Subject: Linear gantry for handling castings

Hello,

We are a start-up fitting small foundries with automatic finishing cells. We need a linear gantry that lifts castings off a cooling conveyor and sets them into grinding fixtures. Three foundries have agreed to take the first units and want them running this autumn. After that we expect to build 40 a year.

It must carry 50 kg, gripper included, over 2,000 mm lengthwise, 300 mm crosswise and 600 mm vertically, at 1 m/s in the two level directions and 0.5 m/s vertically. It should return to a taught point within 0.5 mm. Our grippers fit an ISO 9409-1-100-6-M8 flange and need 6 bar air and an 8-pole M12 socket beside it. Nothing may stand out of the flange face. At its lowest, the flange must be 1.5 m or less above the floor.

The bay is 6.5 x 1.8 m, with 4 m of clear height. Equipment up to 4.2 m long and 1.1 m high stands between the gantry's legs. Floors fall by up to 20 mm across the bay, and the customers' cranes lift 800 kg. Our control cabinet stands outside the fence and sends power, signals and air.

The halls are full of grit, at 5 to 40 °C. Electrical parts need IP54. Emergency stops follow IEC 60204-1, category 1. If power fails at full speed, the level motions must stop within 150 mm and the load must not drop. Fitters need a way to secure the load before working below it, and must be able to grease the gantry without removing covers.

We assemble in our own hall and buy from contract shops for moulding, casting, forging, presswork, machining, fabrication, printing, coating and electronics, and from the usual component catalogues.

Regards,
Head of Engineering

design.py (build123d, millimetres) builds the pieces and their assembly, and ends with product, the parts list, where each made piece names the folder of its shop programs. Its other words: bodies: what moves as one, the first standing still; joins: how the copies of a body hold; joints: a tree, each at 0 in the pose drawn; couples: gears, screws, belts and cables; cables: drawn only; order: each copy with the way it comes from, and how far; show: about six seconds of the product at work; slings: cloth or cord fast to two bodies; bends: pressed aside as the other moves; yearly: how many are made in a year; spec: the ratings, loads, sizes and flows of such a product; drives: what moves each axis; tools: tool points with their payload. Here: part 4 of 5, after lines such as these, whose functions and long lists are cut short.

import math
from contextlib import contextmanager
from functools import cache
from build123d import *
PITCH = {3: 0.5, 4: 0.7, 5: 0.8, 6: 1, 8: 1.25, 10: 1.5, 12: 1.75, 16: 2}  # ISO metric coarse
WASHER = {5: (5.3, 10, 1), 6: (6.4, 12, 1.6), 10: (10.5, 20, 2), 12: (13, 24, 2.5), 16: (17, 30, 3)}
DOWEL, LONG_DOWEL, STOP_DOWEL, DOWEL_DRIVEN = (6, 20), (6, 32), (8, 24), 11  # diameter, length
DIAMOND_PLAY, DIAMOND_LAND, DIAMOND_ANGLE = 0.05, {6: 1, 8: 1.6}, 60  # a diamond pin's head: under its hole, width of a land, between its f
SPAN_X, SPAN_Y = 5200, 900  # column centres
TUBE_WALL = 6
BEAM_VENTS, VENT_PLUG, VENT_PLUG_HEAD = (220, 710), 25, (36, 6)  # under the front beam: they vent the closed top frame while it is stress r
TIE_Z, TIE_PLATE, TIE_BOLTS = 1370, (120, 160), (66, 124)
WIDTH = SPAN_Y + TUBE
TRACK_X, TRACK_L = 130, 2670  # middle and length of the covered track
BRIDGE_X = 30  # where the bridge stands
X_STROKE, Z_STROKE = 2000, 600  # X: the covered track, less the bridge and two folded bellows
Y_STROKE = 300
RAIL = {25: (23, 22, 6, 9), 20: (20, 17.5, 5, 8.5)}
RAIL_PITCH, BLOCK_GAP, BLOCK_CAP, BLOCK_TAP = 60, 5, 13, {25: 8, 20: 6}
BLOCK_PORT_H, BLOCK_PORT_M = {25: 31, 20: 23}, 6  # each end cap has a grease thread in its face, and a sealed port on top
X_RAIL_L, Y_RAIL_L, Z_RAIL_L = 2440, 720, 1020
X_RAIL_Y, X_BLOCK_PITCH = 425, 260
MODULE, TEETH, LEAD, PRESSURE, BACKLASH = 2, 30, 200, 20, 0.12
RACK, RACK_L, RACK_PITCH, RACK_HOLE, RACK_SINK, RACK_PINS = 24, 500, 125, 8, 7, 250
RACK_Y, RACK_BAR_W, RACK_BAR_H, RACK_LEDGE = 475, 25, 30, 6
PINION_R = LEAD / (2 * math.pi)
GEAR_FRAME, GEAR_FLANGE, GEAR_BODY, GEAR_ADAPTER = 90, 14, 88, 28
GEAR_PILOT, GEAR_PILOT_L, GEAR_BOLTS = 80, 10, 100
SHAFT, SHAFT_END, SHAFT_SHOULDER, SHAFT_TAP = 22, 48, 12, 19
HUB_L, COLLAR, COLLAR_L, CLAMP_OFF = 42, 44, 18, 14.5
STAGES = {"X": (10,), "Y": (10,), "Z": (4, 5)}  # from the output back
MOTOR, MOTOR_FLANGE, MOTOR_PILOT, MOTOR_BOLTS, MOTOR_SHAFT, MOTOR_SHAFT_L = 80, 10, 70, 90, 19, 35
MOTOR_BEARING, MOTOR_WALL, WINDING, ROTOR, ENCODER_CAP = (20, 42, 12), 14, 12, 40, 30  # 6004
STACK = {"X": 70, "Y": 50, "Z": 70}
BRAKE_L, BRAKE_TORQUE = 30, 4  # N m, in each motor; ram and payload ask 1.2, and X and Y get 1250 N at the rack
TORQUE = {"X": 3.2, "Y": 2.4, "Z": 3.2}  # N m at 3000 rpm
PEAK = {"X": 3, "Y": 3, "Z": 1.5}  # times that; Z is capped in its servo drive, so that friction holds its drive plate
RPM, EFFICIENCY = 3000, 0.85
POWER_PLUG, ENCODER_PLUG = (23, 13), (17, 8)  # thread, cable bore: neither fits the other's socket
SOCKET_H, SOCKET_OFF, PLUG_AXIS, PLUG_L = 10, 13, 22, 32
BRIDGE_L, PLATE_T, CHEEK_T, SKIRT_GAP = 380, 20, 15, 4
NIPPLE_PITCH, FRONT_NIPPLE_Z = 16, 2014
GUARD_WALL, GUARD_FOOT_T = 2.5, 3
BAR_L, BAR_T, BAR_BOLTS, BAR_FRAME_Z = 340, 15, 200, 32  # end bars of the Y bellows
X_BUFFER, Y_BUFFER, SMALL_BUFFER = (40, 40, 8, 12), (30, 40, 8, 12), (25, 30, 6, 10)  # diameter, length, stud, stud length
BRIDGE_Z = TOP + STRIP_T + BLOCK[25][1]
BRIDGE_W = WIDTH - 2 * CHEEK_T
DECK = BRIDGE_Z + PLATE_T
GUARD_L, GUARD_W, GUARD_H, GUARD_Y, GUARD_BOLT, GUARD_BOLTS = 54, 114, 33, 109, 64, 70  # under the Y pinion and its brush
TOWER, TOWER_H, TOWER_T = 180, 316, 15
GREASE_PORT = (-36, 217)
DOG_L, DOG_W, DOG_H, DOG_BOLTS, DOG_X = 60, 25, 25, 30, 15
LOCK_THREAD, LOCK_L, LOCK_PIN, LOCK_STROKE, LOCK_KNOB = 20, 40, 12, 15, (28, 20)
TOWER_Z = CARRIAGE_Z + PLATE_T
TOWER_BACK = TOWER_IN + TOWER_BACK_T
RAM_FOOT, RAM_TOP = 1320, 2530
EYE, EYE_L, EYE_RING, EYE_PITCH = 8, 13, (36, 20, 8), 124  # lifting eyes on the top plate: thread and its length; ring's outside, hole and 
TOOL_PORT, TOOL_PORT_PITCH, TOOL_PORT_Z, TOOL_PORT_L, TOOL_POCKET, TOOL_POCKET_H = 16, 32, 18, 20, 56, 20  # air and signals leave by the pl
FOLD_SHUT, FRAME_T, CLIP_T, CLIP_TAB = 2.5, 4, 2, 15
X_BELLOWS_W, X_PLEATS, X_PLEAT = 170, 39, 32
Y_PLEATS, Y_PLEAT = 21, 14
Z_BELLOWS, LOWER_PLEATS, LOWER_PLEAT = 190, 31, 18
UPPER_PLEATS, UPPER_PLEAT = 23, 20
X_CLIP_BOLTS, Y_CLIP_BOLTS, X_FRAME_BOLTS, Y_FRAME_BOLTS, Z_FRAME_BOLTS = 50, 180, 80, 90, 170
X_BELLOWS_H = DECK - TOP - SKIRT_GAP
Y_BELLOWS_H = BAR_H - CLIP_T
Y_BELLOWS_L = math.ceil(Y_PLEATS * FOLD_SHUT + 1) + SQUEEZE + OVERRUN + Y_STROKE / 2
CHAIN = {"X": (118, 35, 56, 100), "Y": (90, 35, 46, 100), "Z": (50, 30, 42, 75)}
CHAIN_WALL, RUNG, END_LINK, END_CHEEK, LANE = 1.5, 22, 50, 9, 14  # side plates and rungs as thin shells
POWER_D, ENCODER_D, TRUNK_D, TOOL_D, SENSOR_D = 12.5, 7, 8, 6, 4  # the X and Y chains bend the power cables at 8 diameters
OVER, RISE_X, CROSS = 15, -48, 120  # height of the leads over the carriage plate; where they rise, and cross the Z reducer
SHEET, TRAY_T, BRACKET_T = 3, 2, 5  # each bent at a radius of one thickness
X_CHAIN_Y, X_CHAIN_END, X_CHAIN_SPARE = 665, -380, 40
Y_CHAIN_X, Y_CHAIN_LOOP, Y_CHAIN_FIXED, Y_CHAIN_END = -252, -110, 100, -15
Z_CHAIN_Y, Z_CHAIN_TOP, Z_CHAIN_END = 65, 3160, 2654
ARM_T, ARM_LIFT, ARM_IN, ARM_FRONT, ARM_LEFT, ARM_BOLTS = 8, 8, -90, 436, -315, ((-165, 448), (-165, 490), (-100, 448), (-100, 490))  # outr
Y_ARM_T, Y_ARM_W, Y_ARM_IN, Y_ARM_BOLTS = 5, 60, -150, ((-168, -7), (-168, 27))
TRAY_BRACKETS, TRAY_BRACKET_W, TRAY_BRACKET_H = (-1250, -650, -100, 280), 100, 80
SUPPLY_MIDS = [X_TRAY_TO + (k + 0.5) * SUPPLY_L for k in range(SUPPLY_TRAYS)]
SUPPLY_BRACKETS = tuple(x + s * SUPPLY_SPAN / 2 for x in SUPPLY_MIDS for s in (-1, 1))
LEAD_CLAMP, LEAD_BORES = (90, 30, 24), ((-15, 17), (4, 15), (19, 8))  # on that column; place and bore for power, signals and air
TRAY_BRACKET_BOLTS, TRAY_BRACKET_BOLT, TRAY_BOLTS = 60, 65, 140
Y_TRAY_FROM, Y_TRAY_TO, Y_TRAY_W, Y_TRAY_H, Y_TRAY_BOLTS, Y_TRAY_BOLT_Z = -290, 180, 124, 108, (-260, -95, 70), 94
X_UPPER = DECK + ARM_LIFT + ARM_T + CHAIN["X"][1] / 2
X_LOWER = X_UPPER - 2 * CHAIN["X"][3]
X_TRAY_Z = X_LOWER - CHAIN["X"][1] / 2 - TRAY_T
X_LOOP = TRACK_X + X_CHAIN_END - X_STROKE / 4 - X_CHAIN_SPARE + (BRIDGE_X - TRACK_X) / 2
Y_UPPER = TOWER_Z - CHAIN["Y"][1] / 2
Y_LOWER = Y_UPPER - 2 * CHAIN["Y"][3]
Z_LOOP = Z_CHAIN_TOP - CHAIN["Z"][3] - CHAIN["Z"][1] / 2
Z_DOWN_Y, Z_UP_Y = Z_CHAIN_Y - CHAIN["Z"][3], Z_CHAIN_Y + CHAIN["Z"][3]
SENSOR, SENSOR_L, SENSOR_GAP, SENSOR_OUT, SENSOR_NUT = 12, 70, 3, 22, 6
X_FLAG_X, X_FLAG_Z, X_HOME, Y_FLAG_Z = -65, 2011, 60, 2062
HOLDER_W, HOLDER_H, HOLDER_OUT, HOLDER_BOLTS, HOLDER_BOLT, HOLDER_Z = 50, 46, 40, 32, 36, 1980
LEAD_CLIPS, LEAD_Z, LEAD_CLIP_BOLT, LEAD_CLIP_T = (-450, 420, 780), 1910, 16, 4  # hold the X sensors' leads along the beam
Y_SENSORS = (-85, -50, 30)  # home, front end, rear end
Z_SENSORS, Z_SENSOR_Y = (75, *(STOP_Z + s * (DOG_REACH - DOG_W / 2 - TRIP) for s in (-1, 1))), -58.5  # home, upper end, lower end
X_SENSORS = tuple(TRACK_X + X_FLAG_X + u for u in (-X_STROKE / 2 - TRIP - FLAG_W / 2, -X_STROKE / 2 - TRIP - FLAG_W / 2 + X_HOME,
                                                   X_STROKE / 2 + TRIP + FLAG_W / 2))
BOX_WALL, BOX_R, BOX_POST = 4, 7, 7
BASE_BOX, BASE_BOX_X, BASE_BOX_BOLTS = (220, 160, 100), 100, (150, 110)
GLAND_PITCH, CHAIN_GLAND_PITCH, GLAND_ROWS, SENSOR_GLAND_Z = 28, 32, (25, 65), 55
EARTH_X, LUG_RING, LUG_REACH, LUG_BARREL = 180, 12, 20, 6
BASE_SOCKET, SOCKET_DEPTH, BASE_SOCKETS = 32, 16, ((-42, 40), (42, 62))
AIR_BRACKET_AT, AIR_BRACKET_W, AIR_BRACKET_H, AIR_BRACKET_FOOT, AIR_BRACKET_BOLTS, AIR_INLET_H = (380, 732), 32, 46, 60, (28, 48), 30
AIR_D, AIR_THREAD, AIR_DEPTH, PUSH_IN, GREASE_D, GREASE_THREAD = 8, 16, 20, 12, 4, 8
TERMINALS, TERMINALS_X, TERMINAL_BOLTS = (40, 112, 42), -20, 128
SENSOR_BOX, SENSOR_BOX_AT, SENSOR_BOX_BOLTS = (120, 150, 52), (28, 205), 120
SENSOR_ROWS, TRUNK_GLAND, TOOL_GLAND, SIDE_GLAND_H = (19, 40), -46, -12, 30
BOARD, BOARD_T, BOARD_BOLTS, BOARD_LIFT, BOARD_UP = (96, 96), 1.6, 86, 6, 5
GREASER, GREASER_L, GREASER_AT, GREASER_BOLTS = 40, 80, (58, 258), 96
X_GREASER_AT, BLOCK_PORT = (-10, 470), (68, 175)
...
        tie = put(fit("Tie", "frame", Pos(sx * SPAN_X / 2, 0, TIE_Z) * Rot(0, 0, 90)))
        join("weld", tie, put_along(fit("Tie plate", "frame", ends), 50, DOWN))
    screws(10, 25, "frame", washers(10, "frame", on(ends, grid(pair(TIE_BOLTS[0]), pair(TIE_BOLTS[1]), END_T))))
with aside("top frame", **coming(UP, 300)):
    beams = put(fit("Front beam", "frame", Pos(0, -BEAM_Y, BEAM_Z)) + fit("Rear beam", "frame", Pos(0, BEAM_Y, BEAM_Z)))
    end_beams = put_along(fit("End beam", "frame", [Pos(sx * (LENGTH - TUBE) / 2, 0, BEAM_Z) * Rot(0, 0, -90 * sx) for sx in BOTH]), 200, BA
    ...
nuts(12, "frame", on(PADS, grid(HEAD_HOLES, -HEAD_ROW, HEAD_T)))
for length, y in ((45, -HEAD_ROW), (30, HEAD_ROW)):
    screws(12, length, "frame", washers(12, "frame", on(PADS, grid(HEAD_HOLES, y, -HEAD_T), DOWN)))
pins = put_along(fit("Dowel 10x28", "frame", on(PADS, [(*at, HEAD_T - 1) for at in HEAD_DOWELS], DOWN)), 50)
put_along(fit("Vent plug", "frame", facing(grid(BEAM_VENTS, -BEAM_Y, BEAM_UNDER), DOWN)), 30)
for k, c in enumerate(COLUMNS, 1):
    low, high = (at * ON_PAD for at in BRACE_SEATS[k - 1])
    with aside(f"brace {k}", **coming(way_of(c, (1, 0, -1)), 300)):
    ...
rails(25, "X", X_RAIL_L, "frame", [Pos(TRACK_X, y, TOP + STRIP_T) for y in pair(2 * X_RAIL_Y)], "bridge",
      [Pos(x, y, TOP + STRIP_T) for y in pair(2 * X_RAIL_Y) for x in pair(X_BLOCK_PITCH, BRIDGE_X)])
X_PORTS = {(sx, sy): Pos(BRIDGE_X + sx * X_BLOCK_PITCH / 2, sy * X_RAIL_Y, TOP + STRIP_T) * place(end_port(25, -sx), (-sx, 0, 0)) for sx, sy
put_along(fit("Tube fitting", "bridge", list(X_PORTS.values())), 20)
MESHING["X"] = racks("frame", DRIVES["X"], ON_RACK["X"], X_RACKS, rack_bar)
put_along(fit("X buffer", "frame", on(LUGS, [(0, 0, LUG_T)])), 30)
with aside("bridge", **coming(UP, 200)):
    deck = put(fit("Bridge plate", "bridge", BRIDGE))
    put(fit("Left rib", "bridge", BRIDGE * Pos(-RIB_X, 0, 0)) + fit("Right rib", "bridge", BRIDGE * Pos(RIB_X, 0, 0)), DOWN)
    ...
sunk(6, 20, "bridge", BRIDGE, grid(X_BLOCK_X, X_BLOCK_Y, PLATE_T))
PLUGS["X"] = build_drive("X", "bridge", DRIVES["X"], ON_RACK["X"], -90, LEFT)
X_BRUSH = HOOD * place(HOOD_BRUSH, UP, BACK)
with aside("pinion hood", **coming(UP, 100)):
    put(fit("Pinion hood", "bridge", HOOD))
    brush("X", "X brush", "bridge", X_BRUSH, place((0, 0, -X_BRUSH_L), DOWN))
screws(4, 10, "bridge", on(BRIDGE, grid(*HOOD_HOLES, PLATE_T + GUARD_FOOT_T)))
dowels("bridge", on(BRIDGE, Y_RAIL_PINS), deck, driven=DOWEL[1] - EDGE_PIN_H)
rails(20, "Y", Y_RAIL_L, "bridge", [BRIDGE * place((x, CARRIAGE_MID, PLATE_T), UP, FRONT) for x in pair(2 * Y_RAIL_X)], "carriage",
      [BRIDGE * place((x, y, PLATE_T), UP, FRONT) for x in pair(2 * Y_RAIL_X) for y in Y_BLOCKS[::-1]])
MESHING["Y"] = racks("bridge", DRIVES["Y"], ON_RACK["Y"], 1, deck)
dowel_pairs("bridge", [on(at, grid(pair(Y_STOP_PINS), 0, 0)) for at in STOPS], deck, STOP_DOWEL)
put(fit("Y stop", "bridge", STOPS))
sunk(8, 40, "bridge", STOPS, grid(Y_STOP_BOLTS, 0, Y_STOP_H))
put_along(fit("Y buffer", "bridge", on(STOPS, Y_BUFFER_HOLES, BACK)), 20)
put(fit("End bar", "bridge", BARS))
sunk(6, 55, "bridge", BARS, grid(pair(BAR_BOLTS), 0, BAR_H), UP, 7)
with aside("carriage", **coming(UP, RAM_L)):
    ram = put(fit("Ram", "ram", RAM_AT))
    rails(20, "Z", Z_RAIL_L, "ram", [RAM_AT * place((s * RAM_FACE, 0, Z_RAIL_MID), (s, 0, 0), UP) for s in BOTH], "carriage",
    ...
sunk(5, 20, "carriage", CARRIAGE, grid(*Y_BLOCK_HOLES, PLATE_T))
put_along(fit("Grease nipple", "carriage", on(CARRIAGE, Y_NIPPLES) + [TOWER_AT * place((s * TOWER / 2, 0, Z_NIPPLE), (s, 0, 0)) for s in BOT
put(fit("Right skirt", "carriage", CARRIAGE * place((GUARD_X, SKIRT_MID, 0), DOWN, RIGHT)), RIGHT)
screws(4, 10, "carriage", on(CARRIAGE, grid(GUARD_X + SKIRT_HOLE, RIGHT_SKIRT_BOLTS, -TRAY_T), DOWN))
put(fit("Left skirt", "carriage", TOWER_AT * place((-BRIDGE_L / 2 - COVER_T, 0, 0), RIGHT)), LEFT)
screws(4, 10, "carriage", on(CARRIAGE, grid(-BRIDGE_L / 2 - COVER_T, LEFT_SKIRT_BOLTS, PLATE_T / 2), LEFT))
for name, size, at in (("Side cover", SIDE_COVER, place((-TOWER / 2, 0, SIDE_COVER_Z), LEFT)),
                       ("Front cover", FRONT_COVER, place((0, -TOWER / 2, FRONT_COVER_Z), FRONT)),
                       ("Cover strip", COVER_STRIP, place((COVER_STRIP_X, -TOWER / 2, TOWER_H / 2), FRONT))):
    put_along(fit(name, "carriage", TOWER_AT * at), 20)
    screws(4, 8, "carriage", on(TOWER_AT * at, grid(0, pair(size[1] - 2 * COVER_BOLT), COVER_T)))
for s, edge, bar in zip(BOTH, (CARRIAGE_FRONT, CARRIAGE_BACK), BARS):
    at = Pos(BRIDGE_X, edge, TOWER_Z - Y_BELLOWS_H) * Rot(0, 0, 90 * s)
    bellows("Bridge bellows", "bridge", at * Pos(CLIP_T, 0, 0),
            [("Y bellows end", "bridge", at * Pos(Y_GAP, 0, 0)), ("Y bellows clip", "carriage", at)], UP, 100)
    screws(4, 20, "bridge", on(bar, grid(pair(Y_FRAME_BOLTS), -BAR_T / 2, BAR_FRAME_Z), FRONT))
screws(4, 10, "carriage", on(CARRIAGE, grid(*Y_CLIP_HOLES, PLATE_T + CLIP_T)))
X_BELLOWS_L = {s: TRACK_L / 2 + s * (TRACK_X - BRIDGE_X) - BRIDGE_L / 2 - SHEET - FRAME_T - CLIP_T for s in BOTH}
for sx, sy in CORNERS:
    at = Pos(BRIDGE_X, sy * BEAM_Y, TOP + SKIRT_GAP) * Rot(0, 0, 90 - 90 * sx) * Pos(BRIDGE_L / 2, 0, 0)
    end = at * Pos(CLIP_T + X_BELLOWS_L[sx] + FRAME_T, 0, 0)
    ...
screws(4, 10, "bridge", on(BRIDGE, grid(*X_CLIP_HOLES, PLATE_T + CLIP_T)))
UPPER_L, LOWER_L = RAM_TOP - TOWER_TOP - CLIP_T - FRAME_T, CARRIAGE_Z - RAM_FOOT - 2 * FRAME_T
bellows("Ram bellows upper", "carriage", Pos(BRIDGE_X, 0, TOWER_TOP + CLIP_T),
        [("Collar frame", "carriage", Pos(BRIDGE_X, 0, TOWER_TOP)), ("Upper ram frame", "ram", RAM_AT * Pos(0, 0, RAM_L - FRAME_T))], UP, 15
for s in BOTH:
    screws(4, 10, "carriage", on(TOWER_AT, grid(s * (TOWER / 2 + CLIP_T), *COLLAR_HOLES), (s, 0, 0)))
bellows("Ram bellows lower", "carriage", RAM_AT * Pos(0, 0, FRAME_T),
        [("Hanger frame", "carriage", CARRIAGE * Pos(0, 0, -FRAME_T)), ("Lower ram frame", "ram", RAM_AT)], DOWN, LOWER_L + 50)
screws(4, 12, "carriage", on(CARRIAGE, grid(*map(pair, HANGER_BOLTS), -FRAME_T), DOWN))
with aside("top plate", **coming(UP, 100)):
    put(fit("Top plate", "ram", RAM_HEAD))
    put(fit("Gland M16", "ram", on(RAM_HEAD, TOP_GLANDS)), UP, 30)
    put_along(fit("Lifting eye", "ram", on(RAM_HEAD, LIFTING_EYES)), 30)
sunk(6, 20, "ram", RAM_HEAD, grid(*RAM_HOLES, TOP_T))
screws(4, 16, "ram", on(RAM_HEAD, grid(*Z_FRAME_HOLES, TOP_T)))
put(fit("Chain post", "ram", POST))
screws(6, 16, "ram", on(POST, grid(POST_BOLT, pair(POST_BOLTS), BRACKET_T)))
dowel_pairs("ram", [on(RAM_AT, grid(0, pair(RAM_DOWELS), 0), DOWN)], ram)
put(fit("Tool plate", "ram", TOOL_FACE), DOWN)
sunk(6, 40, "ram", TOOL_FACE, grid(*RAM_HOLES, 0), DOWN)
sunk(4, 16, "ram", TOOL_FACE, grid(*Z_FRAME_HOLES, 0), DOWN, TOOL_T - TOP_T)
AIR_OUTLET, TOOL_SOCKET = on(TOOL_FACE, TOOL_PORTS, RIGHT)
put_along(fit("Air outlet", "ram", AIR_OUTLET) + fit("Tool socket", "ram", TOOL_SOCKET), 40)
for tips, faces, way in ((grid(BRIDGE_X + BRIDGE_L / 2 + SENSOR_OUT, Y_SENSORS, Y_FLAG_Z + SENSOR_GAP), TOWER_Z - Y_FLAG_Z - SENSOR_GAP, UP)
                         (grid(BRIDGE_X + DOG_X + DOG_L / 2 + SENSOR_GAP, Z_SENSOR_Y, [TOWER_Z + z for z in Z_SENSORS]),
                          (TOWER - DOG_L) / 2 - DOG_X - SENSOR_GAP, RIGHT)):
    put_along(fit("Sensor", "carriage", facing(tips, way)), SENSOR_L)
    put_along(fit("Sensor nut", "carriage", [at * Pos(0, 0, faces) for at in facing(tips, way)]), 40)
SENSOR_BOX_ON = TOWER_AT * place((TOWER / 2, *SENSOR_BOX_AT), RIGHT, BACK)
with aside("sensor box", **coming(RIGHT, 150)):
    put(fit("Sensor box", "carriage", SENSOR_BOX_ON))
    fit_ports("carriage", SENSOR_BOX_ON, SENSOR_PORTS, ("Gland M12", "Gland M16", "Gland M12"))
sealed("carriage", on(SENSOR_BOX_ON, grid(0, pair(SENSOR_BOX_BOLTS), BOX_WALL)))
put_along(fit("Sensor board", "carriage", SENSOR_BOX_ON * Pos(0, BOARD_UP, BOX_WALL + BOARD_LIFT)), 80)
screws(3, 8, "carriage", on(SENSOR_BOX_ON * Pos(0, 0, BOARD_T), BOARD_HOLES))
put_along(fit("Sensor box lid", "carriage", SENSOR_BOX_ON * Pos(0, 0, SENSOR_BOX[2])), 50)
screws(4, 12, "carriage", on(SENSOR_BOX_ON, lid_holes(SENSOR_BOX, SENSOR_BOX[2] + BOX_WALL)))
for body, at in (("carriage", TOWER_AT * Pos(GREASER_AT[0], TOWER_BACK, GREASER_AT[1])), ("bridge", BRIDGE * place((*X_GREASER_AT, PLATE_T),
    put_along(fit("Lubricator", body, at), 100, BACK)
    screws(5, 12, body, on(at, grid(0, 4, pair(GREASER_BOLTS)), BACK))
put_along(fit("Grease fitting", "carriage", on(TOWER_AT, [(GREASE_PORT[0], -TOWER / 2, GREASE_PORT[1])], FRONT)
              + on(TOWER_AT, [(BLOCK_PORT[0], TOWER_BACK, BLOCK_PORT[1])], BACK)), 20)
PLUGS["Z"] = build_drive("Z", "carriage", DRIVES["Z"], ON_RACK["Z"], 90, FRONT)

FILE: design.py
PLUGS["Y"] = build_drive("Y", "carriage", DRIVES["Y"], ON_RACK["Y"], 0, LEFT)
put(fit("Y guard", "carriage", CARRIAGE * place((GUARD_X + GUARD_L, GUARD_Y, 0), DOWN, LEFT)), RIGHT)
screws(4, 10, "carriage", on(CARRIAGE, grid(*GUARD_HOLES, -GUARD_FOOT_T), DOWN))

# ---- X sensors, trays, air inlet and base box behind the rear beam
HOLDERS = [place((x, WIDTH / 2, HOLDER_Z), DOWN, BACK) for x in X_SENSORS]
put(fit("Sensor holder", "frame", HOLDERS), BACK)
screws(5, 10, "frame", on(HOLDERS, grid(SHEET, pair(HOLDER_BOLTS), HOLDER_BOLT), RIGHT))
put_along(fit("Sensor nut", "frame", on(HOLDERS, [(SENSOR_OUT, 0, 0)], DOWN) + on(HOLDERS, [(SENSOR_OUT, 0, SHEET)])), 20)
put_along(fit("Sensor", "frame", on(HOLDERS, [(SENSOR_OUT, 0, HOLDER_Z - X_FLAG_Z + SENSOR_GAP)])), SENSOR_L)
CLIPS = [place((x, WIDTH / 2, LEAD_Z), BACK, LEFT) for x in LEAD_CLIPS]
put(fit("Lead clip", "frame", CLIPS), BACK)
screws(5, 10, "frame", on(CLIPS, [(0, -LEAD_CLIP_BOLT, LEAD_CLIP_T)]))
EARTH = place((EARTH_X, WIDTH / 2, EARTH_Z), BACK, LEFT)
put_along(fit("Earth lug", "frame", EARTH), 20)
put_along(fit("Lock washer", "frame", EARTH * Pos(0, 0, 1)), 20)
put_along(fit("Earth screw", "frame", EARTH * Pos(0, 0, 1 + WASHER[6][2])), 30)
ARMS = [place((x, WIDTH / 2, X_TRAY_Z - BRACKET_T), UP, BACK) for x in TRAY_BRACKETS + SUPPLY_BRACKETS]
put(fit("Tray bracket", "frame", ARMS), BACK)
screws(6, 12, "frame", on(ARMS, grid(BRACKET_T, pair(TRAY_BRACKET_BOLTS), TRAY_BRACKET_BOLT), RIGHT))
put(fit("X tray", "frame", Pos(X_TRAY_MID, X_CHAIN_Y, X_TRAY_Z)), BACK, 300)
BASE_BOX_ON = Pos(BASE_BOX_X, X_CHAIN_Y, X_TRAY_Z + TRAY_T)
with aside("base box", path=[[0, 0, 15], [400, 0, 0]]):
    put(fit("Base box", "frame", BASE_BOX_ON))
    fit_ports("frame", BASE_BOX_ON, BASE_PORTS, ("Gland M20", "Gland M16", "Gland M12", ("Power socket", "Signal socket")))
    put(fit("Terminal row", "frame", BASE_BOX_ON * Pos(TERMINALS_X, 0, TERMINAL_HOLES[0][2])), UP, 120)
    screws(4, 8, "frame", on(BASE_BOX_ON * Pos(0, 0, 2), TERMINAL_HOLES))
    sealed("frame", on(BASE_BOX_ON, grid(*map(pair, BASE_BOX_BOLTS), BOX_WALL)))
    put(fit("Base box lid", "frame", BASE_BOX_ON * Pos(0, 0, BASE_BOX[2])))
    screws(4, 12, "frame", on(BASE_BOX_ON, lid_holes(BASE_BOX, BASE_BOX[2] + BOX_WALL)))
lock_nuts("frame", on(BASE_BOX_ON, grid(*map(pair, BASE_BOX_BOLTS), -TRAY_T), DOWN))
AIR_BRACKET = Pos(*AIR_BRACKET_AT, X_TRAY_Z + TRAY_T)
AIR_INLET = AIR_BRACKET * place((BRACKET_T, 0, AIR_INLET_H), RIGHT)
with aside("supply tray", **coming(BACK, 300)):
    put(fit("Supply tray", "frame", Pos(SUPPLY_MIDS[0], X_CHAIN_Y, X_TRAY_Z)))
    put(fit("Air bracket", "frame", AIR_BRACKET))
    screws(5, 8, "frame", on(AIR_BRACKET, grid(AIR_BRACKET_BOLTS, 0, -TRAY_T), DOWN))
    put_along(fit("Air inlet", "frame", AIR_INLET), 30)
put(fit("Supply tray", "frame", Pos(SUPPLY_MIDS[1], X_CHAIN_Y, X_TRAY_Z)), BACK, 300)
CLAMPS = facing(grid(SPAN_X / 2, WIDTH / 2, pair(TIE_BOLTS[1], TIE_Z)), BACK)
put_along(fit("Lead clamp", "frame", CLAMPS), 50)
screws(10, 30, "frame", on(CLAMPS, grid(pair(TIE_BOLTS[0]), 0, LEAD_CLAMP[2])))
screws(5, 8, "frame", on(ARMS, grid(pair(TRAY_BOLTS, TRAY_REACH), 0, BRACKET_T + TRAY_T)))

# ---- chains
put(fit("Outrigger pad", "bridge", BRIDGE * Pos(0, 0, PLATE_T)))
put(fit("Outrigger", "bridge", BRIDGE * Pos(0, 0, PLATE_T + ARM_LIFT)))
screws(6, 25, "bridge", on(BRIDGE, [(*at, PLATE_T + ARM_LIFT + ARM_T) for at in ARM_BOLTS]))
for axis, fixed, moving, at, way in (("X", "frame", "bridge", Pos(X_LOOP, X_CHAIN_Y, (X_LOWER + X_UPPER) / 2), LEFT),
                                     ("Y", "bridge", "carriage", place((BRIDGE_X + Y_CHAIN_X, Y_CHAIN_LOOP, (Y_LOWER + Y_UPPER) / 2), UP, BACK), UP)):
    half = CHAIN[axis][1] / 2
    links = chain(axis, fixed, moving, at, way)
    screws(5, 45, fixed, on(links[0], link_holes(axis, half)))
    lock_nuts(fixed, on(links[0], link_holes(axis, -half - TRAY_T), DOWN))
    if axis == "X":
        screws(5, 45, moving, on(links[1], link_holes(axis, half)))
put(fit("Chain arm", "carriage", TOWER_AT))
screws(6, 16, "carriage", on(TOWER_AT, [(*at, Y_ARM_T) for at in Y_ARM_BOLTS]))
screws(5, 50, "carriage", on(links[1], link_holes("Y", half + Y_ARM_T)))
lock_nuts("carriage", on(links[1], link_holes("Y", -half), DOWN))
put(fit("Lead comb", "carriage", TOWER_AT))
screws(4, 10, "carriage", on(TOWER_AT, grid(*COMB_HOLES, GUARD_FOOT_T)))
put(fit("Chain spacer", "carriage", TOWER_AT * place((0, TOWER_BACK, Z_LINK_Z), BACK)), BACK)
half = CHAIN["Z"][1] / 2
links = chain("Z", "carriage", "ram", place((BRIDGE_X, Z_CHAIN_Y, Z_LOOP), FRONT, DOWN), UP)
screws(5, 70, "carriage", on(links[0], link_holes("Z", -half), DOWN))
screws(5, 45, "ram", on(links[1], link_holes("Z", half + BRACKET_T)))
lock_nuts("ram", on(links[1], link_holes("Z", -half), DOWN))


# ================================================================ cables, hose and grease tubes
def cable(d, finish, *legs):
    """Straight runs between corners, joined by bends of over three diameters. Each leg is a body and its corners; a fourth number is that corner's radius."""
    corners = [(body, Vector(*tuple(c)[:3]), c[3] if isinstance(c, tuple) and len(c) > 3 else 3.2 * d) for body, *points in legs for c in points]
    ways = [(b[1] - a[1]).normalized() for a, b in zip(corners, corners[1:])]
    through = [(*corners[0][:2], ways[0])]
    for (body, at, radius), come, go in zip(corners[1:], ways, ways[1:]):
        reach = radius * math.tan(math.radians(come.get_angle(go)) / 2)
        through += [(body, at - come * reach, come), (body, at + go * reach, go)]
    through.append((*corners[-1][:2], ways[-1]))
    through = [b for a, b in zip([None] + through, through) if a is None or (a[1] - b[1]).length > 0.5]
    return {"d": d, "finish": finish, "through": [[body, [round(v, 2) for v in at], [round(v, 4) for v in way]] for body, at, way in through]}


def at_carriage(x, y, z, *radius):
    return (BRIDGE_X + x, y, TOWER_Z + z, *radius)


def in_base_box(x, y, z):
    return tuple((BASE_BOX_ON * Pos(x, y, z)).position)


def in_sensor_box(x, y, z):
    return tuple((SENSOR_BOX_ON * Pos(x, y, z)).position)


TERMINAL_Z, TERMINAL_IN, TERMINAL_OUT = GLAND_ROWS[0], TERMINALS_X - TERMINALS[0] / 2, TERMINALS_X + TERMINALS[0] / 2
SOCKET_BACK = BASE_BOX[0] / 2 - SOCKET_DEPTH
HEADER_TOP = BOX_WALL + BOARD_LIFT + BOARD_T + 7
SENSOR_PLUGS = grid(row(3, GLAND_PITCH), (-28, 28), 0)  # on the board, in the order of the glands
TRUNK_PLUG, TOOL_PLUG = (14, 0), (14, 40)


def on_board(plug, dy=0, z=HEADER_TOP):
    return in_sensor_box(plug[0], BOARD_UP + plug[1] + dy, z)


def through_x_chain(lane, gland, level, *inside):
    """From the terminals, or from other points by the base box, to the place of a gland and round the X chain."""
    y, side, radius = row(8, LANE, X_CHAIN_Y)[lane], CHAIN_GLANDS[gland], CHAIN["X"][3]
    start = [in_base_box(*at) for at in inside] or [in_base_box(TERMINAL_IN, side, TERMINAL_Z)]
    return [("frame", *start, in_base_box(-BASE_BOX[0] / 2 - 45, side, GLAND_ROWS[level]), (X_FIXED + END_LINK + 20, y, X_LOWER),
             (X_LOOP - radius, y, X_LOWER, radius)),
            ("bridge", (X_LOOP - radius, y, X_UPPER, radius), (BRIDGE_X + X_CHAIN_END + END_LINK, y, X_UPPER))]


def through_y_chain(lane, *start):
    """On over the outrigger, round the Y chain and up onto the carriage."""
    x, y, radius = row(6, LANE, BRIDGE_X + Y_CHAIN_X)[lane], row(8, LANE, X_CHAIN_Y)[lane], CHAIN["Y"][3]
    out = Y_CHAIN_END + END_LINK
    return [*through_x_chain(lane, *start),
            ("bridge", (x, y, X_UPPER, 40 + LANE * lane), (x, Y_TRAY_TO + 110, X_UPPER), (x, Y_TRAY_TO + 30, Y_LOWER),
             (x, Y_CHAIN_LOOP - radius, Y_LOWER, radius)),
            ("carriage", (x, Y_CHAIN_LOOP - radius, Y_UPPER, radius), (x, out + 15, Y_UPPER), (x, out + 55, TOWER_Z + OVER), (x, onto(lane), TOWER_Z + OVER))]


def through_z_chain(side, port, behind):
    """Round the Z chain, through a gland, down the ram and across the tool plate to a port."""
    x, end, radius = BRIDGE_X + side * GLAND_PITCH / 2, (port * Pos(0, 0, -behind)).position, CHAIN["Z"][3]
    turn = (BRIDGE_X - AIR_D, end.Y)
    return [("carriage", (x, Z_UP_Y, Z_LOOP + radius, radius)),
            ("ram", (x, Z_DOWN_Y, Z_LOOP + radius, radius), (x, Z_DOWN_Y, RAM_FOOT + 150), (*turn, RAM_FOOT + 50), (*turn, end.Z), end)]


def in_fitting(at, mouth=FITTING_L):
    """Where a grease tube ends."""
    return (at * Pos(0, 0, mouth - FITTING_GRIP)).position


def to_plug(plug, way, straight=45):
    return tuple(plug + Vector(way) * straight), tuple(plug)


def to_signal_socket(gland):
    y, z = row(3, ENCODER_D + 1, BASE_SOCKETS[1][0])[min(gland, 2)], BASE_SOCKETS[1][1]
    return (SOCKET_BACK, y, z), (SOCKET_BACK - 30, y, z), (-BASE_BOX[0] / 2 + 40, CHAIN_GLANDS[gland], GLAND_ROWS[1])


def onto_terminals(k):
    """In through small gland k of the base box, and down into the terminal row."""
    x, wall, z = BASE_PORTS["sensor"][0][k]
    y = (-8, -26, -32, -40)[k]
    return [in_base_box(*at) for at in ((x, wall + 22, z), (x, wall + 22, z + 30), (TERMINALS_X, y, z + 30),
                                        (TERMINALS_X, y, TERMINAL_HOLES[0][2] + TERMINALS[2]))]


def sensor_lead(k, *way):
    """From a sensor on the carriage, up through gland k to its plug on the board."""
    x, y, z = SENSOR_PORTS["sensor"][0][k]
    end, over = SENSOR_PLUGS[k][1] + BOARD_UP, max(z, HEADER_TOP + 14)
    below = in_sensor_box(x, y, z)
    return cable(SENSOR_D, "black rubber", ("carriage", *way, (below[0], below[1], way[-1][2]),
                                            *([in_sensor_box(x, y + 14, z), in_sensor_box(x, end - 20, over)] if over > z else []), in_sensor_box(x, end, over),
                                            on_board(SENSOR_PLUGS[k])))


Y_TAIL, Z_TAIL = Y_FLAG_Z + SENSOR_GAP + SENSOR_L - TOWER_Z, DOG_X + DOG_L / 2 + SENSOR_GAP + SENSOR_L
GREASE_X, GREASE_Y, GREASE_Z = GREASER_AT[0], TOWER_BACK + GREASER / 2 + 2, GREASER_AT[1]
HOSE_START = (AIR_INLET * Pos(0, 0, PUSH_IN - AIR_DEPTH)).position - BASE_BOX_ON.position
HOSE_BY = (BASE_BOX[1] / 2 + AIR_D / 2 + 1, BASE_BOX[2] - 10)  # it passes behind the base box
BRUSH_ENDS = {axis: in_fitting(at, BRUSH_OUT) for axis, at in (("X", X_BRUSH), ("Y", DRIVES["Y"] * BRUSH_SEAT), ("Z", DRIVES["Z"] * BRUSH_SEAT))}
X_OUTLET = Vector(BRIDGE_X + X_GREASER_AT[0] + GREASER_L / 2, X_GREASER_AT[1] + 10, DECK + GREASER / 2 + 6)

# Supplies, all from the cabinet: up the right rear column, along the supply tray, to the two sockets of the base box and the air inlet beside it.
#   3 x 230 V from one servo drive an axis, 5.5 A rated and 17 A peak (Z is set to 8 A): power socket, terminal row, screened chain cables of 4 x 1.5 + 2 x 1.5 mm2
#   to the M23 plugs of the X, Y and Z motors. Their earth cores, the sockets and the box meet on the terminal row; a 4 mm2 wire bonds it to a stud
#   of its own on the rear beam.
#   24 V 0.5 A from each drive's safe brake output: the pair in its power cable. Without it the X, Y and Z brakes hold.
#   5 V 0.2 A from each drive's encoder input: signal socket, shielded cables to the M17 plugs of the X, Y and Z encoders and winding thermistors.
#   24 V 2 A from the controller's I/O: signal socket, terminal row, the three X sensors, and the trunk cable to the sensor board,
#   which fuses it for the three Y sensors, the three Z sensors and the tool socket.
#   The cabinet holds a breaker and a braking resistor for each drive, a fuse for the 24 V, and a two-channel safety relay with a delayed output.
#   Stop, category 1 (IEC 60204-1; SS1): the stop button or a fence door opens the relay, and the drives brake at peak torque, X and Y from 1 m/s
#   within 40 mm and 0.08 s. After 0.2 s the delayed output opens their safe-torque-off inputs and the supply of all three brakes.
#   A limit sensor calls the same ramp. If power or a drive fails, the brakes alone stop X within 120 mm and Y within 100.
#   The fence doors stay locked until all axes stand.
#   Grease: a brush on each pinion spreads it over the teeth that work. The bridge's lubricator feeds the X brush; the tower's feeds the Y and Z brushes
#   and the two upper Z blocks. The other ten blocks have nipples outside the covers: X on the cheeks, Y on the carriage plate, Z on the tower's sides.
CABLES = [
    cable(POWER_D, "orange rubber", *through_x_chain(7, 3, 0),
          ("bridge", (BRIDGE_X - 100, row(8, LANE, X_CHAIN_Y)[7], X_UPPER), *to_plug(PLUGS["X"][0], LEFT))),
    cable(ENCODER_D, "grey rubber", *through_x_chain(6, 3, 1, *to_signal_socket(3)),
          ("bridge", (BRIDGE_X - 240, row(8, LANE, X_CHAIN_Y)[6], X_UPPER), (BRIDGE_X - 120, row(8, LANE, X_CHAIN_Y)[6], X_UPPER + 30),
           *to_plug(PLUGS["X"][1], LEFT, 90))),
    cable(POWER_D, "orange rubber", *through_y_chain(0, 0, 0), ("carriage", at_carriage(-75, onto(0), OVER), *to_plug(PLUGS["Z"][0], FRONT))),
    cable(ENCODER_D, "grey rubber", *through_y_chain(1, 0, 1, *to_signal_socket(0)),
          ("carriage", at_carriage(-52, onto(1), OVER), *to_plug(PLUGS["Z"][1], FRONT, 130))),
    cable(POWER_D, "orange rubber", *through_y_chain(2, 1, 0),
          ("carriage", at_carriage(RISE_X, onto(2), OVER), at_carriage(RISE_X, onto(2), CROSS), at_carriage(40, onto(2), CROSS),
           *to_plug(PLUGS["Y"][0], LEFT))),
    cable(ENCODER_D, "grey rubber", *through_y_chain(3, 1, 1, *to_signal_socket(1)),
          ("carriage", at_carriage(RISE_X, onto(3), OVER), at_carriage(RISE_X, onto(3), CROSS + 12), at_carriage(20, onto(3) + 20, CROSS + 12),
           *to_plug(PLUGS["Y"][1], LEFT, 90))),
    cable(TRUNK_D, "black rubber", *through_y_chain(4, 2, 0),
          ("carriage", at_carriage(RISE_X, onto(4), OVER), at_carriage(RISE_X, onto(4), SENSOR_BOX_AT[1] + TRUNK_GLAND),
           in_sensor_box(onto(4) - SENSOR_BOX_AT[0], TRUNK_GLAND, SIDE_GLAND_H),
          in_sensor_box(TRUNK_PLUG[0], TRUNK_GLAND, SIDE_GLAND_H), on_board(TRUNK_PLUG, -16, SIDE_GLAND_H - 2), on_board(TRUNK_PLUG))),
    cable(AIR_D, "black plastic", *through_y_chain(5, 2, 1, HOSE_START, HOSE_START + Vector(LEFT) * 40, (BASE_BOX[0] / 2 + 20, *HOSE_BY),
                                                   (-BASE_BOX[0] / 2 - 20, *HOSE_BY), (-BASE_BOX[0] / 2 - 20, CHAIN_GLANDS[2] + 12, HOSE_BY[1])),
          ("carriage", at_carriage(RISE_X, onto(5), OVER), at_carriage(RISE_X, onto(5), 180), at_carriage(-GLAND_PITCH / 2, Z_UP_Y, 225)),
          *through_z_chain(-1, AIR_OUTLET, AIR_DEPTH - PUSH_IN)),
    cable(TOOL_D, "black rubber", ("carriage", on_board(TOOL_PLUG), on_board(TOOL_PLUG, -16, SIDE_GLAND_H),
                                   in_sensor_box(TOOL_PLUG[0], TOOL_GLAND, SIDE_GLAND_H), in_sensor_box(Z_UP_Y - SENSOR_BOX_AT[0], TOOL_GLAND, SIDE_GLAND_H),
                                   at_carriage(GLAND_PITCH / 2, Z_UP_Y, SENSOR_BOX_AT[1] + TOOL_GLAND)), *through_z_chain(1, TOOL_SOCKET, TOOL_PORT_L)),
    *[sensor_lead(2 * k, at_carriage(BRIDGE_L / 2 + SENSOR_OUT, y, Y_TAIL), at_carriage(BRIDGE_L / 2 + SENSOR_OUT, y, Y_TAIL + 16))
      for k, y in enumerate(Y_SENSORS)],
    sensor_lead(1, at_carriage(Z_TAIL, Z_SENSOR_Y, Z_SENSORS[0]), at_carriage(Z_TAIL + 14, Z_SENSOR_Y, Z_SENSORS[0])),
    *[sensor_lead(2 * k + 1, at_carriage(Z_TAIL, Z_SENSOR_Y, Z_SENSORS[k]), at_carriage(Z_TAIL + 14 + 6 * k, Z_SENSOR_Y, Z_SENSORS[k]),
                  at_carriage(Z_TAIL + 14 + 6 * k, Z_SENSOR_Y, Z_SENSORS[0] - 14 * k)) for k in (1, 2)],
    *[cable(SENSOR_D, "black rubber", ("frame", (x, WIDTH / 2 + SENSOR_OUT, X_FLAG_Z - SENSOR_GAP - SENSOR_L), (x, WIDTH / 2 + SENSOR_OUT, low),
                                       (BASE_BOX_X + port[0] + near, WIDTH / 2 + SENSOR_OUT, low),
                                       (BASE_BOX_X + port[0] + near, WIDTH / 2 + 18, X_TRAY_Z + TRAY_T + port[2]),
            in_base_box(port[0], WIDTH / 2 + 18 - X_CHAIN_Y, port[2]), *onto_terminals(k)))
      for x, k, low, near in zip(X_SENSORS, (1, 0, 3), (LEAD_Z - 4, LEAD_Z + 4, LEAD_Z + 4), (-40, -40, 40)) for port in [BASE_PORTS["sensor"][0][k]]],
    cable(SENSOR_D, "green plastic", ("frame", tuple((EARTH * Pos(LUG_REACH, 0, LUG_BARREL / 2)).position), (BASE_BOX_X - GLAND_PITCH, WIDTH / 2 + LUG_BARREL / 2, EARTH_Z),
                                      *onto_terminals(2))),
    cable(12, "orange rubber", ("frame", in_base_box(TERMINAL_OUT, BASE_SOCKETS[0][0], TERMINAL_Z),
                                in_base_box(TERMINAL_OUT + 25, BASE_SOCKETS[0][0], TERMINAL_Z), in_base_box(SOCKET_BACK - 25, *BASE_SOCKETS[0]),
                                in_base_box(SOCKET_BACK, *BASE_SOCKETS[0]))),
    cable(TRUNK_D, "black rubber", ("frame", in_base_box(TERMINAL_OUT, 14, TERMINAL_Z), in_base_box(TERMINAL_OUT + 20, 14, TERMINAL_Z),
                                    in_base_box(SOCKET_BACK - 20, BASE_SOCKETS[1][0], BASE_SOCKETS[1][1] - 10),
                                    in_base_box(SOCKET_BACK, BASE_SOCKETS[1][0], BASE_SOCKETS[1][1] - 10))),
    cable(GREASE_D, "white plastic", ("carriage", at_carriage(GREASE_X + GREASER / 2, GREASE_Y, GREASE_Z + 32), at_carriage(155, 100, GREASE_Z + 32, 40),
                                      at_carriage(180, -50, 275, 150), at_carriage(225, -125, 150, 200), at_carriage(225, -135, 50, 30),
                                      BRUSH_ENDS["Y"] + Vector(0, 0, 48), BRUSH_ENDS["Y"])),
    cable(GREASE_D, "white plastic", ("carriage", at_carriage(GREASE_X - GREASER / 2, GREASE_Y - 10, GREASE_Z - 32), at_carriage(-100, 107, 190),
                                      at_carriage(-100, 0, 90, 40), at_carriage(-100, -125, GREASE_PORT[1]), at_carriage(GREASE_PORT[0], -125, GREASE_PORT[1]),
          at_carriage(GREASE_PORT[0], -64, GREASE_PORT[1]), at_carriage(-BLOCK_PORT[0], -50, 200), at_carriage(-BLOCK_PORT[0], 0, 200),
                                      in_fitting(Z_PORTS[0]))),
    cable(GREASE_D, "white plastic", ("carriage", at_carriage(BLOCK_PORT[0], GREASE_Y + 7, GREASE_Z - GREASER_L / 2),
                                      at_carriage(BLOCK_PORT[0], GREASE_Y + 7, BLOCK_PORT[1]), at_carriage(BLOCK_PORT[0], 0, BLOCK_PORT[1]),
                                      in_fitting(Z_PORTS[1]))),
    cable(GREASE_D, "white plastic", ("carriage", at_carriage(GREASE_X - 10, GREASE_Y + 5, GREASE_Z - GREASER_L / 2),
                                      at_carriage(GREASE_X - 10, GREASE_Y + 5, 170), BRUSH_ENDS["Z"] + Vector(0, 28, 0), BRUSH_ENDS["Z"])),
    cable(GREASE_D, "white plastic", ("bridge", X_OUTLET, X_OUTLET + Vector(38, 0, 0), X_OUTLET + Vector(38, 0, 52),
                                      BRUSH_ENDS["X"] + Vector(0, 0, 28), BRUSH_ENDS["X"])),
    *[cable(GREASE_D, "white plastic", ("bridge", *[(x, sy * y, BRIDGE_Z + NIPPLES_Z[sy]) for y in (BRIDGE_W / 2 - FITTING_L + FITTING_GRIP, RACK_Y + 10)],
                                        *[(x, sy * (X_RAIL_Y + 25), X_PORT_Z)] * (sy < 0), (x, sy * X_RAIL_Y, X_PORT_Z), in_fitting(port)))
      for (sx, sy), port in X_PORTS.items() for x in [BRIDGE_X + sx * NIPPLE_PITCH / 2]],
]


# ================================================================ the product
WHITE, BLACK, GREY, ALUMINIUM, STEEL, BLACKENED = "#f4f4f0 paint", "black paint", "light grey paint", "aluminium", "steel", "blackened steel"
S235, DC01, AL6061 = "mild steel S235", "steel DC01", "aluminium 6061-T6"
MADE = {
    (S235, WHITE): ("Floor plate", "Foot plate", "Foot gusset", "Column", "Head gusset", "Head plate", "Beam pad", "Front beam", "Rear beam", "End beam",
                    "Brace", "Brace foot", "Brace head",
                    "Tie", "Tie plate", "Brace foot pad", "Brace head pad", "Tie pad", "Rail strip", "Rack bar", "Stop lug", "Lug gusset", "Tray bracket",
                    "Chain arm", "Chain post", "Air bracket"),
    (DC01, WHITE): ("X tray", "Supply tray", "Y tray", "Sensor holder"),
    (DC01, BLACK): ("End plate", "Side cover", "Front cover", "Cover strip", "Left skirt", "Right skirt"),
    ("PA12", "white plastic"): ("Pinion hood", "Y guard", "Lead comb"),
    (DC01, "zinc steel"): ("Flag",),
    (AL6061, ALUMINIUM): ("Bridge plate", "Left rib", "Right rib", "Rear cheek", "Outrigger", "Outrigger pad", "Carriage plate", "Tower left", "Tower right",
                          "Tower front", "Tower back", "Cross rib", "Chain spacer", "Top plate", "Tool plate"),
    (AL6061, WHITE): ("Front cheek", "End bar"),
    ("aluminium 6063-T6", "black anodised aluminium"): ("Ram",),
    ("steel C45", BLACKENED): ("X drive plate", "Drive plate", "Adjuster", "Pinion washer", "Stop dog", "Drop dog", "Buffer block", "Y stop"),
    ("FR4", "green"): ("Sensor board",),
}
PIECES = {name: {"folder": name.lower().replace(" ", "_"), "material": material, "finish": finish} for (material, finish), names in MADE.items()
          for name in names}


def threads(points, way, d, depth, pitch=None, male=False):
    """Threads that start at the points, and run away from the way their face looks."""
    return [{"male": male, "d": d, "pitch": pitch or PITCH[d], "from": list(p), "to": list(Vector(p) - Vector(way) * depth)} for p in points]


def bought(name, sold_as, material, finish, grams=None, *tapped, **words):
    PIECES[name] = {"bought": sold_as, "material": material, "finish": finish, **({"grams": grams} if grams else {}),
                    **({"threads": sum(tapped, [])} if tapped else {}), **words}


def stud(d, length, pitch=None):
    return threads([(0, 0, 0)], UP, d, length, pitch, True)


for name in PLACES:
    kind, _, size = name.partition(" ")
    standard = {"Screw": "ISO4762", "Bolt": "ISO4017", "Nut": "ISO4032", "Washer": "ISO7089", "Dowel": "ISO2338", "Gland": "GLAND"}.get(kind)
    if standard:
        PIECES[name] = {"bought": f"{standard} {size}",
                        "finish": {"Gland": "black plastic", "Dowel": STEEL}.get(kind, BLACKENED if size.startswith("M16") else "zinc steel")}
for size in ("M8x20", "M8x30"):  # one class for each size: those in the buffer block and the drop dog catch a falling ram, and are tightened to 25 N m
    PIECES[f"Screw {size}"]["bought"] += " 12.9 zinc flake"
PIECES["Lock nut"] = {"bought": "ISO7040 M5", "finish": "zinc steel"}
PIECES["Sealing washer"] = {"bought": "NYLON M5", "finish": "white plastic"}
PIECES["Pinion screw"] = {"bought": "ISO10642 M8x20", "finish": BLACKENED}
PIECES["Earth screw"] = {"bought": "ISO4762 M6x10", "finish": "zinc steel"}
bought("Earth lug", "ring cable lug DIN 46234, M6, 4 mm2, tinned", "copper", "tin")
bought("Lock washer", "serrated lock washer DIN 6798 A, M6", "spring steel", "zinc steel")
PIECES["Sensor nut"] = {"bought": "ISO4035 M12x1", "finish": "chrome"}
PIECES["Brush nut"] = {"bought": "ISO4035 M10x1", "finish": "zinc steel"}
bought("Gland M20", "cable gland M20 x 1.5, for 7 to 13 mm", "PA6", "black plastic", None, stud(20, 8, 1.5))
bought("Vent plug", "blanking plug M25 x 1.5", "PA6", "black plastic", None, stud(VENT_PLUG, TUBE_WALL + 2, 1.5))
plunger = "indexing plunger M20 x 1.5 with rest position, 12 mm hardened pin, 15 mm stroke"
bought("Lock body", plunger, "free-cutting steel 11SMnPb30", BLACKENED, None, stud(LOCK_THREAD, LOCK_L, 1.5))
bought("Lock pin", plunger, "steel C45", "#c0281e paint")
bought("Reducer plug", "push-in sealing plug for a 10 mm hole", "rubber NBR", "black rubber")
for d, length in (DOWEL, LONG_DOWEL, STOP_DOWEL):
    bought(f"Diamond pin {d}x{length}", f"diamond dowel pin {d} m6 x {length}, head {d - DIAMOND_PLAY:g}, hardened and ground", "bearing steel 100Cr6", STEEL)
bought("Key", "parallel key DIN 6885 A 6x6x28", "steel C45", STEEL)
for name in ("Rack", "Z rack"):
    bought(name, "helical rack and pinion set, module 2, hardened and ground", "steel C45", STEEL)
bought("Pinion", "helical rack and pinion set, module 2, hardened and ground", "case-hardening steel 16MnCr5", STEEL)
bought("X buffer", "polyurethane buffer 40 x 40, M8 stud", "TPU", "#d8a520 rubber", 45, stud(*X_BUFFER[2:]))
bought("Y buffer", "polyurethane buffer 30 x 40, M8 stud", "TPU", "black rubber", 30, stud(*Y_BUFFER[2:]))
bought("Buffer", "polyurethane buffer 25 x 30, M6 stud", "TPU", "black rubber", 16, stud(*SMALL_BUFFER[2:]))
for axis, size, length in (("X", 25, X_RAIL_L), ("Y", 20, Y_RAIL_L), ("Z", 20, Z_RAIL_L)):
    guide = f"profile rail linear guide size {size}, {length} long, two preloaded ball blocks with oil stores"
    bought(f"{axis} rail", guide, "bearing steel 100Cr6", STEEL)
    bought(f"{axis} guide block", guide, "bearing steel 100Cr6", STEEL, {25: 510, 20: 300}[size],
           threads(block_threads(size), UP, RAIL[size][2], BLOCK_TAP[size]),
           *(threads([end_port(size, s)], (s, 0, 0), BLOCK_PORT_M, NIPPLE_THREAD_L + 2) for s in BOTH))
    ratio, watts = math.prod(STAGES[axis]), {2.4: 750, 3.2: 1000}[TORQUE[axis]]
    reducer = f"{axis} planetary reducer, 90 frame, {ratio}:1, taper roller output bearings"
    bought(f"{axis} reducer housing", reducer, "alloy steel 42CrMo4", STEEL, 1900 + 600 * len(STAGES[axis]),
           threads(on_circle(GEAR_BOLTS, 4, 0, 45), DOWN, 6, GEAR_FLANGE), threads(on_circle(MOTOR_BOLTS, 4, gear_length(axis), 45), UP, 5, 12))
    bought(f"{axis} reducer seal", reducer, "rubber NBR", "black rubber", 12)
    bought(f"{axis} taper roller bearing", reducer, "bearing steel 100Cr6", "chrome", 170)
    bought(f"{axis} reducer bearing", reducer, "bearing steel 100Cr6", "chrome", 116)
    bought(f"{axis} output shaft", reducer, "alloy steel 42CrMo4", STEEL, None, threads([(0, 0, -SHAFT_END)], DOWN, 8, SHAFT_TAP))
    bought(f"{axis} planet", reducer, "case-hardening steel 16MnCr5", BLACKENED)
    bought(f"{axis} input hub", reducer, "case-hardening steel 16MnCr5", STEEL, None, threads([(-0.75, CLAMP_OFF, clamp_at(axis))], RIGHT, 5, 14))
    servo = f"{axis} AC servo motor {watts} W 230 V, 80 flange, IP65, PTC thermal protector, multi-turn absolute encoder, 24 V spring-applied brake {BRAKE_TORQUE} N m"
    socket = lambda at, plug: threads([Vector(at) + Vector(BACK) * SOCKET_H], BACK, plug[0], SOCKET_H, 1, True)
    bought(f"{axis} motor case", servo, AL6061, BLACK, None, socket(motor_sockets(axis)[0], POWER_PLUG))
    bought(f"{axis} motor stator", servo, "electrical steel M270-35A", "copper", 20 * STACK[axis])
    bought(f"{axis} motor rotor", servo, "steel C45", STEEL)
    bought(f"{axis} motor bearing", servo, "bearing steel 100Cr6", "chrome", 69)
    bought(f"{axis} encoder", servo, "PBT-GF30", "green plastic", 45)
    bought(f"{axis} encoder cap", servo, AL6061, BLACK, None, socket((SOCKET_OFF, MOTOR / 2, ENCODER_CAP / 2), ENCODER_PLUG))
    bought(f"{axis} brake", servo, "steel C45", BLACKENED, 550)
    carrier_set = f"polyamide cable chain {CHAIN[axis][0]} x {CHAIN[axis][1]}, R{CHAIN[axis][3]}, with end links"
    bought(f"Cable chain {axis}", carrier_set, "PA6-GF30", "black plastic", flexible=True)
    bought(f"{axis} end link", carrier_set, "PA6-GF30", "black plastic")
bought("Z middle carrier", reducer, "case-hardening steel 16MnCr5", STEEL)
bought("Z first planet", reducer, "case-hardening steel 16MnCr5", BLACKENED)
bought("Motor plug", "keyed angled M23 power plug with screw ring, 4 + 4 poles, 20 A", "zinc", "chrome", 90, threads([(0, 0, 0)], DOWN, POWER_PLUG[0], SOCKET_H, 1))

bought("Encoder plug", "keyed angled M17 signal plug with screw ring, 12 poles", "zinc", "chrome", 40, threads([(0, 0, 0)], DOWN, ENCODER_PLUG[0], SOCKET_H, 1))
for names, cover in ((("Track bellows left", "Track bellows right", "X bellows end", "X bellows clip"),
                      "pleated way cover 170 x 66, 39 folds, PU-coated fabric, with end frames"),
                     (("Bridge bellows", "Y bellows end", "Y bellows clip"), "pleated way cover 380 x 48, 21 folds, PU-coated fabric, with end frames"),
                     (("Ram bellows upper", "Collar frame", "Upper ram frame"), "pleated box bellows 190 x 190, 23 folds, PU-coated fabric, with end frames"),
                     (("Ram bellows lower", "Hanger frame", "Lower ram frame"), "pleated box bellows 190 x 190, 31 folds, PU-coated fabric, with end frames")):
    for name in names:
        bought(name, cover, *(("fabric", "#141518 fabric") if name in {s[0].rpartition("-")[0] for s in SLINGS} else (DC01, BLACK)))
PIECES["X bellows end"]["threads"] = threads(grid(0, pair(X_FRAME_BOLTS), X_BELLOWS_H / 2), RIGHT, 4, FRAME_T)
PIECES["Y bellows end"]["threads"] = threads(grid(0, pair(Y_FRAME_BOLTS), BAR_FRAME_Z - CLIP_T), RIGHT, 4, FRAME_T)
PIECES["Upper ram frame"]["threads"] = PIECES["Lower ram frame"]["threads"] = threads(grid(*Z_FRAME_HOLES, FRAME_T), UP, 4, FRAME_T)
for name, size, ports, bosses, lid in (("Base box", BASE_BOX, BASE_PORTS, threads(TERMINAL_HOLES, UP, 4, 7), ("aluminium A380", GREY)),
                                       ("Sensor box", SENSOR_BOX, SENSOR_PORTS, threads(BOARD_HOLES, UP, 3, 8), ("PC", "clear"))):  # a clear lid shows the LEDs
    box = "die-cast aluminium enclosure {} x {} x {} with sealed lid, IP65".format(*size)
    bought(name, box, "aluminium A380", GREY, None, bosses, threads(lid_holes(size, size[2]), UP, 4, 12),
           *(threads(points, way, d, BOX_WALL, 1.5) for points, way, d in ports.values()))
    bought(f"{name} lid", box, *lid)
bought("Terminal row", "double-deck terminal blocks 24 A on top-hat rail, with earth terminals", "PA6-GF30 V0", "grey plastic", 220)
bought("Power socket", "panel socket M32, 19 poles, 20 A, supply inlet from the cabinet", "zinc", "chrome", 110, stud(BASE_SOCKET, SOCKET_DEPTH, 1.5))
bought("Signal socket", "panel socket M32, 46 poles, 24 V inlet and signals", "zinc", "chrome", 110, stud(BASE_SOCKET, SOCKET_DEPTH, 1.5))
bought("Tool socket", "M12 panel socket, 8 poles, M16 x 1.5 mounting thread", "zinc", "chrome", 25, stud(TOOL_PORT, TOOL_PORT_L, 1.5))
for name in ("Air inlet", "Air outlet"):
    bought(name, "push-in bulkhead fitting M16 for 8 mm hose", "brass C360", "chrome", None, stud(AIR_THREAD, AIR_DEPTH, 1.5))
bought("Tube fitting", "push-in stud fitting M6 for 4 mm grease tube", "brass C360", "chrome", None, stud(BLOCK_PORT_M, NIPPLE_THREAD_L))
bought("Grease nipple", "grease nipple DIN 71412 A, M6", "free-cutting steel 11SMnPb30", BLACKENED, None, stud(BLOCK_PORT_M, NIPPLE_THREAD_L))
greasing = "sliding grease brush for racks and pinions, M10 x 1 stem for 4 mm tube"
for name in ("X brush", "Side brush"):
    bought(name, greasing, "brass C360", "brass", None, threads([(0, 0, BRUSH_OUT)], UP, BRUSH_M, BRUSH_OUT + 2, 1, True))
bought("Bristles", greasing, "felt", "grey felt")
bought("Lead clamp", "two-part clamp for two cables and a hose", "PP", "black plastic")
bought("Grease fitting", "bored-through compression fitting M8 for 4 mm tube", "brass C360", "chrome", None, stud(GREASE_THREAD, GREASE_THREAD))
bought("Lead clip", "screw-on stand-off cable holder", "PA6", "black plastic")
bought("Lifting eye", "lifting eye bolt DIN 580 M8, 140 kg", S235, "zinc steel", None, stud(EYE, EYE_L))
bought("Sensor", "inductive proximity sensor M12 x 1, 4 mm, 24 V PNP", "brass C360", "chrome", 32, threads([(0, 0, 0)], DOWN, SENSOR, SENSOR_L - 6, 1, True))
bought("Lubricator", "spring-driven lubricator, 60 ml cartridge, up to four outlets", "PA6", "grey plastic", 160)

X_OFFSET = TRACK_X - BRIDGE_X
RANGES = {"X": [X_OFFSET - X_STROKE / 2, X_OFFSET + X_STROKE / 2], "Y": [-Y_STROKE / 2, Y_STROKE / 2], "Z": [0, Z_STROKE]}
JOINTS, COUPLES, DRIVEN, PINIONS = [], [], [], {}
for k, (axis, fixed, moving, carrying, way, at) in enumerate((("X", "frame", "bridge", "bridge", RIGHT, BRIDGE),
        ("Y", "bridge", "carriage", "carriage", BACK, CARRIAGE), ("Z", "carriage", "ram", "carriage", UP, TOWER_AT * Pos(0, 0, TOWER_H / 2)))):
    spin = {"type": "hinge", "on": carrying, "at": list(DRIVES[axis].position), "axis": way_of(DRIVES[axis])}
    pinion = PINIONS[axis] = next(n for n in BODIES[f"{axis} output"] if n.startswith("Pinion-"))
    JOINTS += [{"name": axis, "type": "slide", "on": fixed, "moves": moving, "at": list(at.position), "axis": list(way), "range": RANGES[axis]},
               {"name": f"{axis} pinion", "moves": f"{axis} output", **spin}, {"name": f"{axis} rotor", "moves": f"{axis} rotor", **spin}]
    COUPLES.append({"follows": f"{axis} pinion", "drive": axis, "ratio": 360 / LEAD, "between": [pinion, MESHING[axis]], "unit": True})
    if axis == "Z":
        JOINTS.append({"name": "Z stage", "moves": "Z stage", **spin})
        COUPLES += [{"follows": "Z stage", "drive": "Z pinion", "ratio": STAGES["Z"][0], "between": ["Z middle carrier-1", "Z planet-1"], "unit": True},
                    {"follows": "Z rotor", "drive": "Z stage", "ratio": STAGES["Z"][1], "between": ["Z input hub-1", "Z first planet-1"], "unit": True}]
    else:
        COUPLES.append({"follows": f"{axis} rotor", "drive": f"{axis} pinion", "ratio": STAGES[axis][0], "between": [f"{axis} input hub-1", f"{axis} planet-1"],
                        "unit": True})
    ratio = math.prod(STAGES[axis])
    force = 10 * int(TORQUE[axis] * ratio * EFFICIENCY * 1000 / PINION_R / 10)
    DRIVEN.append({"joint": axis, "by": [f"{axis} motor stator-1", f"{axis} motor rotor-1"], "rated": force, "peak": round(PEAK[axis] * force),
                   "speed": RPM / 60 / ratio * LEAD, "brake": True})
JOINTS.append({"name": "ram lock", "type": "slide", "on": "carriage", "moves": "lock pin", "at": list(LOCK.position), "axis": list(LEFT),
               "range": [0, LOCK_STROKE], "holds_by": ["Lock body-1", "Lock pin-1"]})

PAYLOAD = 50  # kg, with the gripper

if __name__ == "__main__":
    assembly = Compound(children=[
        *[at * make_flat_bellows(Y_BELLOWS_L, BRIDGE_L, Y_BELLOWS_H, Y_PLEATS, Y_PLEAT) for at in PLACES["Bridge bellows"]],  # Bridge bellows
        *[at * make_flat_bellows(X_BELLOWS_L[-1], X_BELLOWS_W, X_BELLOWS_H, X_PLEATS, X_PLEAT) for at in PLACES["Track bellows left"]],  # Track bellows left
        *[at * make_flat_bellows(X_BELLOWS_L[1], X_BELLOWS_W, X_BELLOWS_H, X_PLEATS, X_PLEAT) for at in PLACES["Track bellows right"]],  # Track bellows right
        *[at * make_ram_bellows(UPPER_L, UPPER_PLEATS, UPPER_PLEAT) for at in PLACES["Ram bellows upper"]],  # Ram bellows upper
        *[at * make_ram_bellows(LOWER_L, LOWER_PLEATS, LOWER_PLEAT) for at in PLACES["Ram bellows lower"]],  # Ram bellows lower
        *[at * make_chain("X", *RUNS["X"]) for at in PLACES["Cable chain X"]],  # Cable chain X
        *[at * make_chain("Y", *RUNS["Y"]) for at in PLACES["Cable chain Y"]],  # Cable chain Y
        *[at * make_chain("Z", *RUNS["Z"]) for at in PLACES["Cable chain Z"]],  # Cable chain Z
        *[at * make_floor_plate() for at in PLACES["Floor plate"]],  # Floor plate
        *[at * make_foot_plate() for at in PLACES["Foot plate"]],  # Foot plate
        *[at * make_column() for at in PLACES["Column"]],  # Column
        *[at * make_head_plate() for at in PLACES["Head plate"]],  # Head plate
        *[at * make_foot_gusset() for at in PLACES["Foot gusset"]],  # Foot gusset
        *[at * make_head_gusset() for at in PLACES["Head gusset"]],  # Head gusset
        *[at * make_tie_pad() for at in PLACES["Tie pad"]],  # Tie pad
        *[at * make_brace_foot_pad() for at in PLACES["Brace foot pad"]],  # Brace foot pad
        *[at * make_tie() for at in PLACES["Tie"]],  # Tie
        *[at * make_tie_plate() for at in PLACES["Tie plate"]],  # Tie plate
        *[at * make_front_beam() for at in PLACES["Front beam"]],  # Front beam
        *[at * make_rear_beam() for at in PLACES["Rear beam"]],  # Rear beam
        *[at * make_end_beam() for at in PLACES["End beam"]],  # End beam
        *[at * make_beam_pad() for at in PLACES["Beam pad"]],  # Beam pad
        *[at * make_rack_bar() for at in PLACES["Rack bar"]],  # Rack bar
        *[at * make_rail_strip() for at in PLACES["Rail strip"]],  # Rail strip
        *[at * make_stop_lug() for at in PLACES["Stop lug"]],  # Stop lug
        *[at * make_lug_gusset() for at in PLACES["Lug gusset"]],  # Lug gusset
        *[at * make_brace_head_pad() for at in PLACES["Brace head pad"]],  # Brace head pad
        *[at * make_brace() for at in PLACES["Brace"]],  # Brace
        *[at * make_brace_foot() for at in PLACES["Brace foot"]],  # Brace foot
        *[at * make_brace_head() for at in PLACES["Brace head"]],  # Brace head
        *[at * make_vent_plug() for at in PLACES["Vent plug"]],  # Vent plug
        *[at * make_rail(25, X_RAIL_L) for at in PLACES["X rail"]],  # X rail
        *[at * make_guide_block(25) for at in PLACES["X guide block"]],  # X guide block
        *[at * make_rack(RACK_L) for at in PLACES["Rack"]],  # Rack
        *[at * make_buffer(*X_BUFFER) for at in PLACES["X buffer"]],  # X buffer
        *[at * make_bridge_plate() for at in PLACES["Bridge plate"]],  # Bridge plate
        *[at * make_left_rib() for at in PLACES["Left rib"]],  # Left rib
        *[at * make_right_rib() for at in PLACES["Right rib"]],  # Right rib
        *[at * make_cross_rib() for at in PLACES["Cross rib"]],  # Cross rib
        *[at * make_front_cheek() for at in PLACES["Front cheek"]],  # Front cheek
        *[at * make_rear_cheek() for at in PLACES["Rear cheek"]],  # Rear cheek
        *[at * make_flag() for at in PLACES["Flag"]],  # Flag
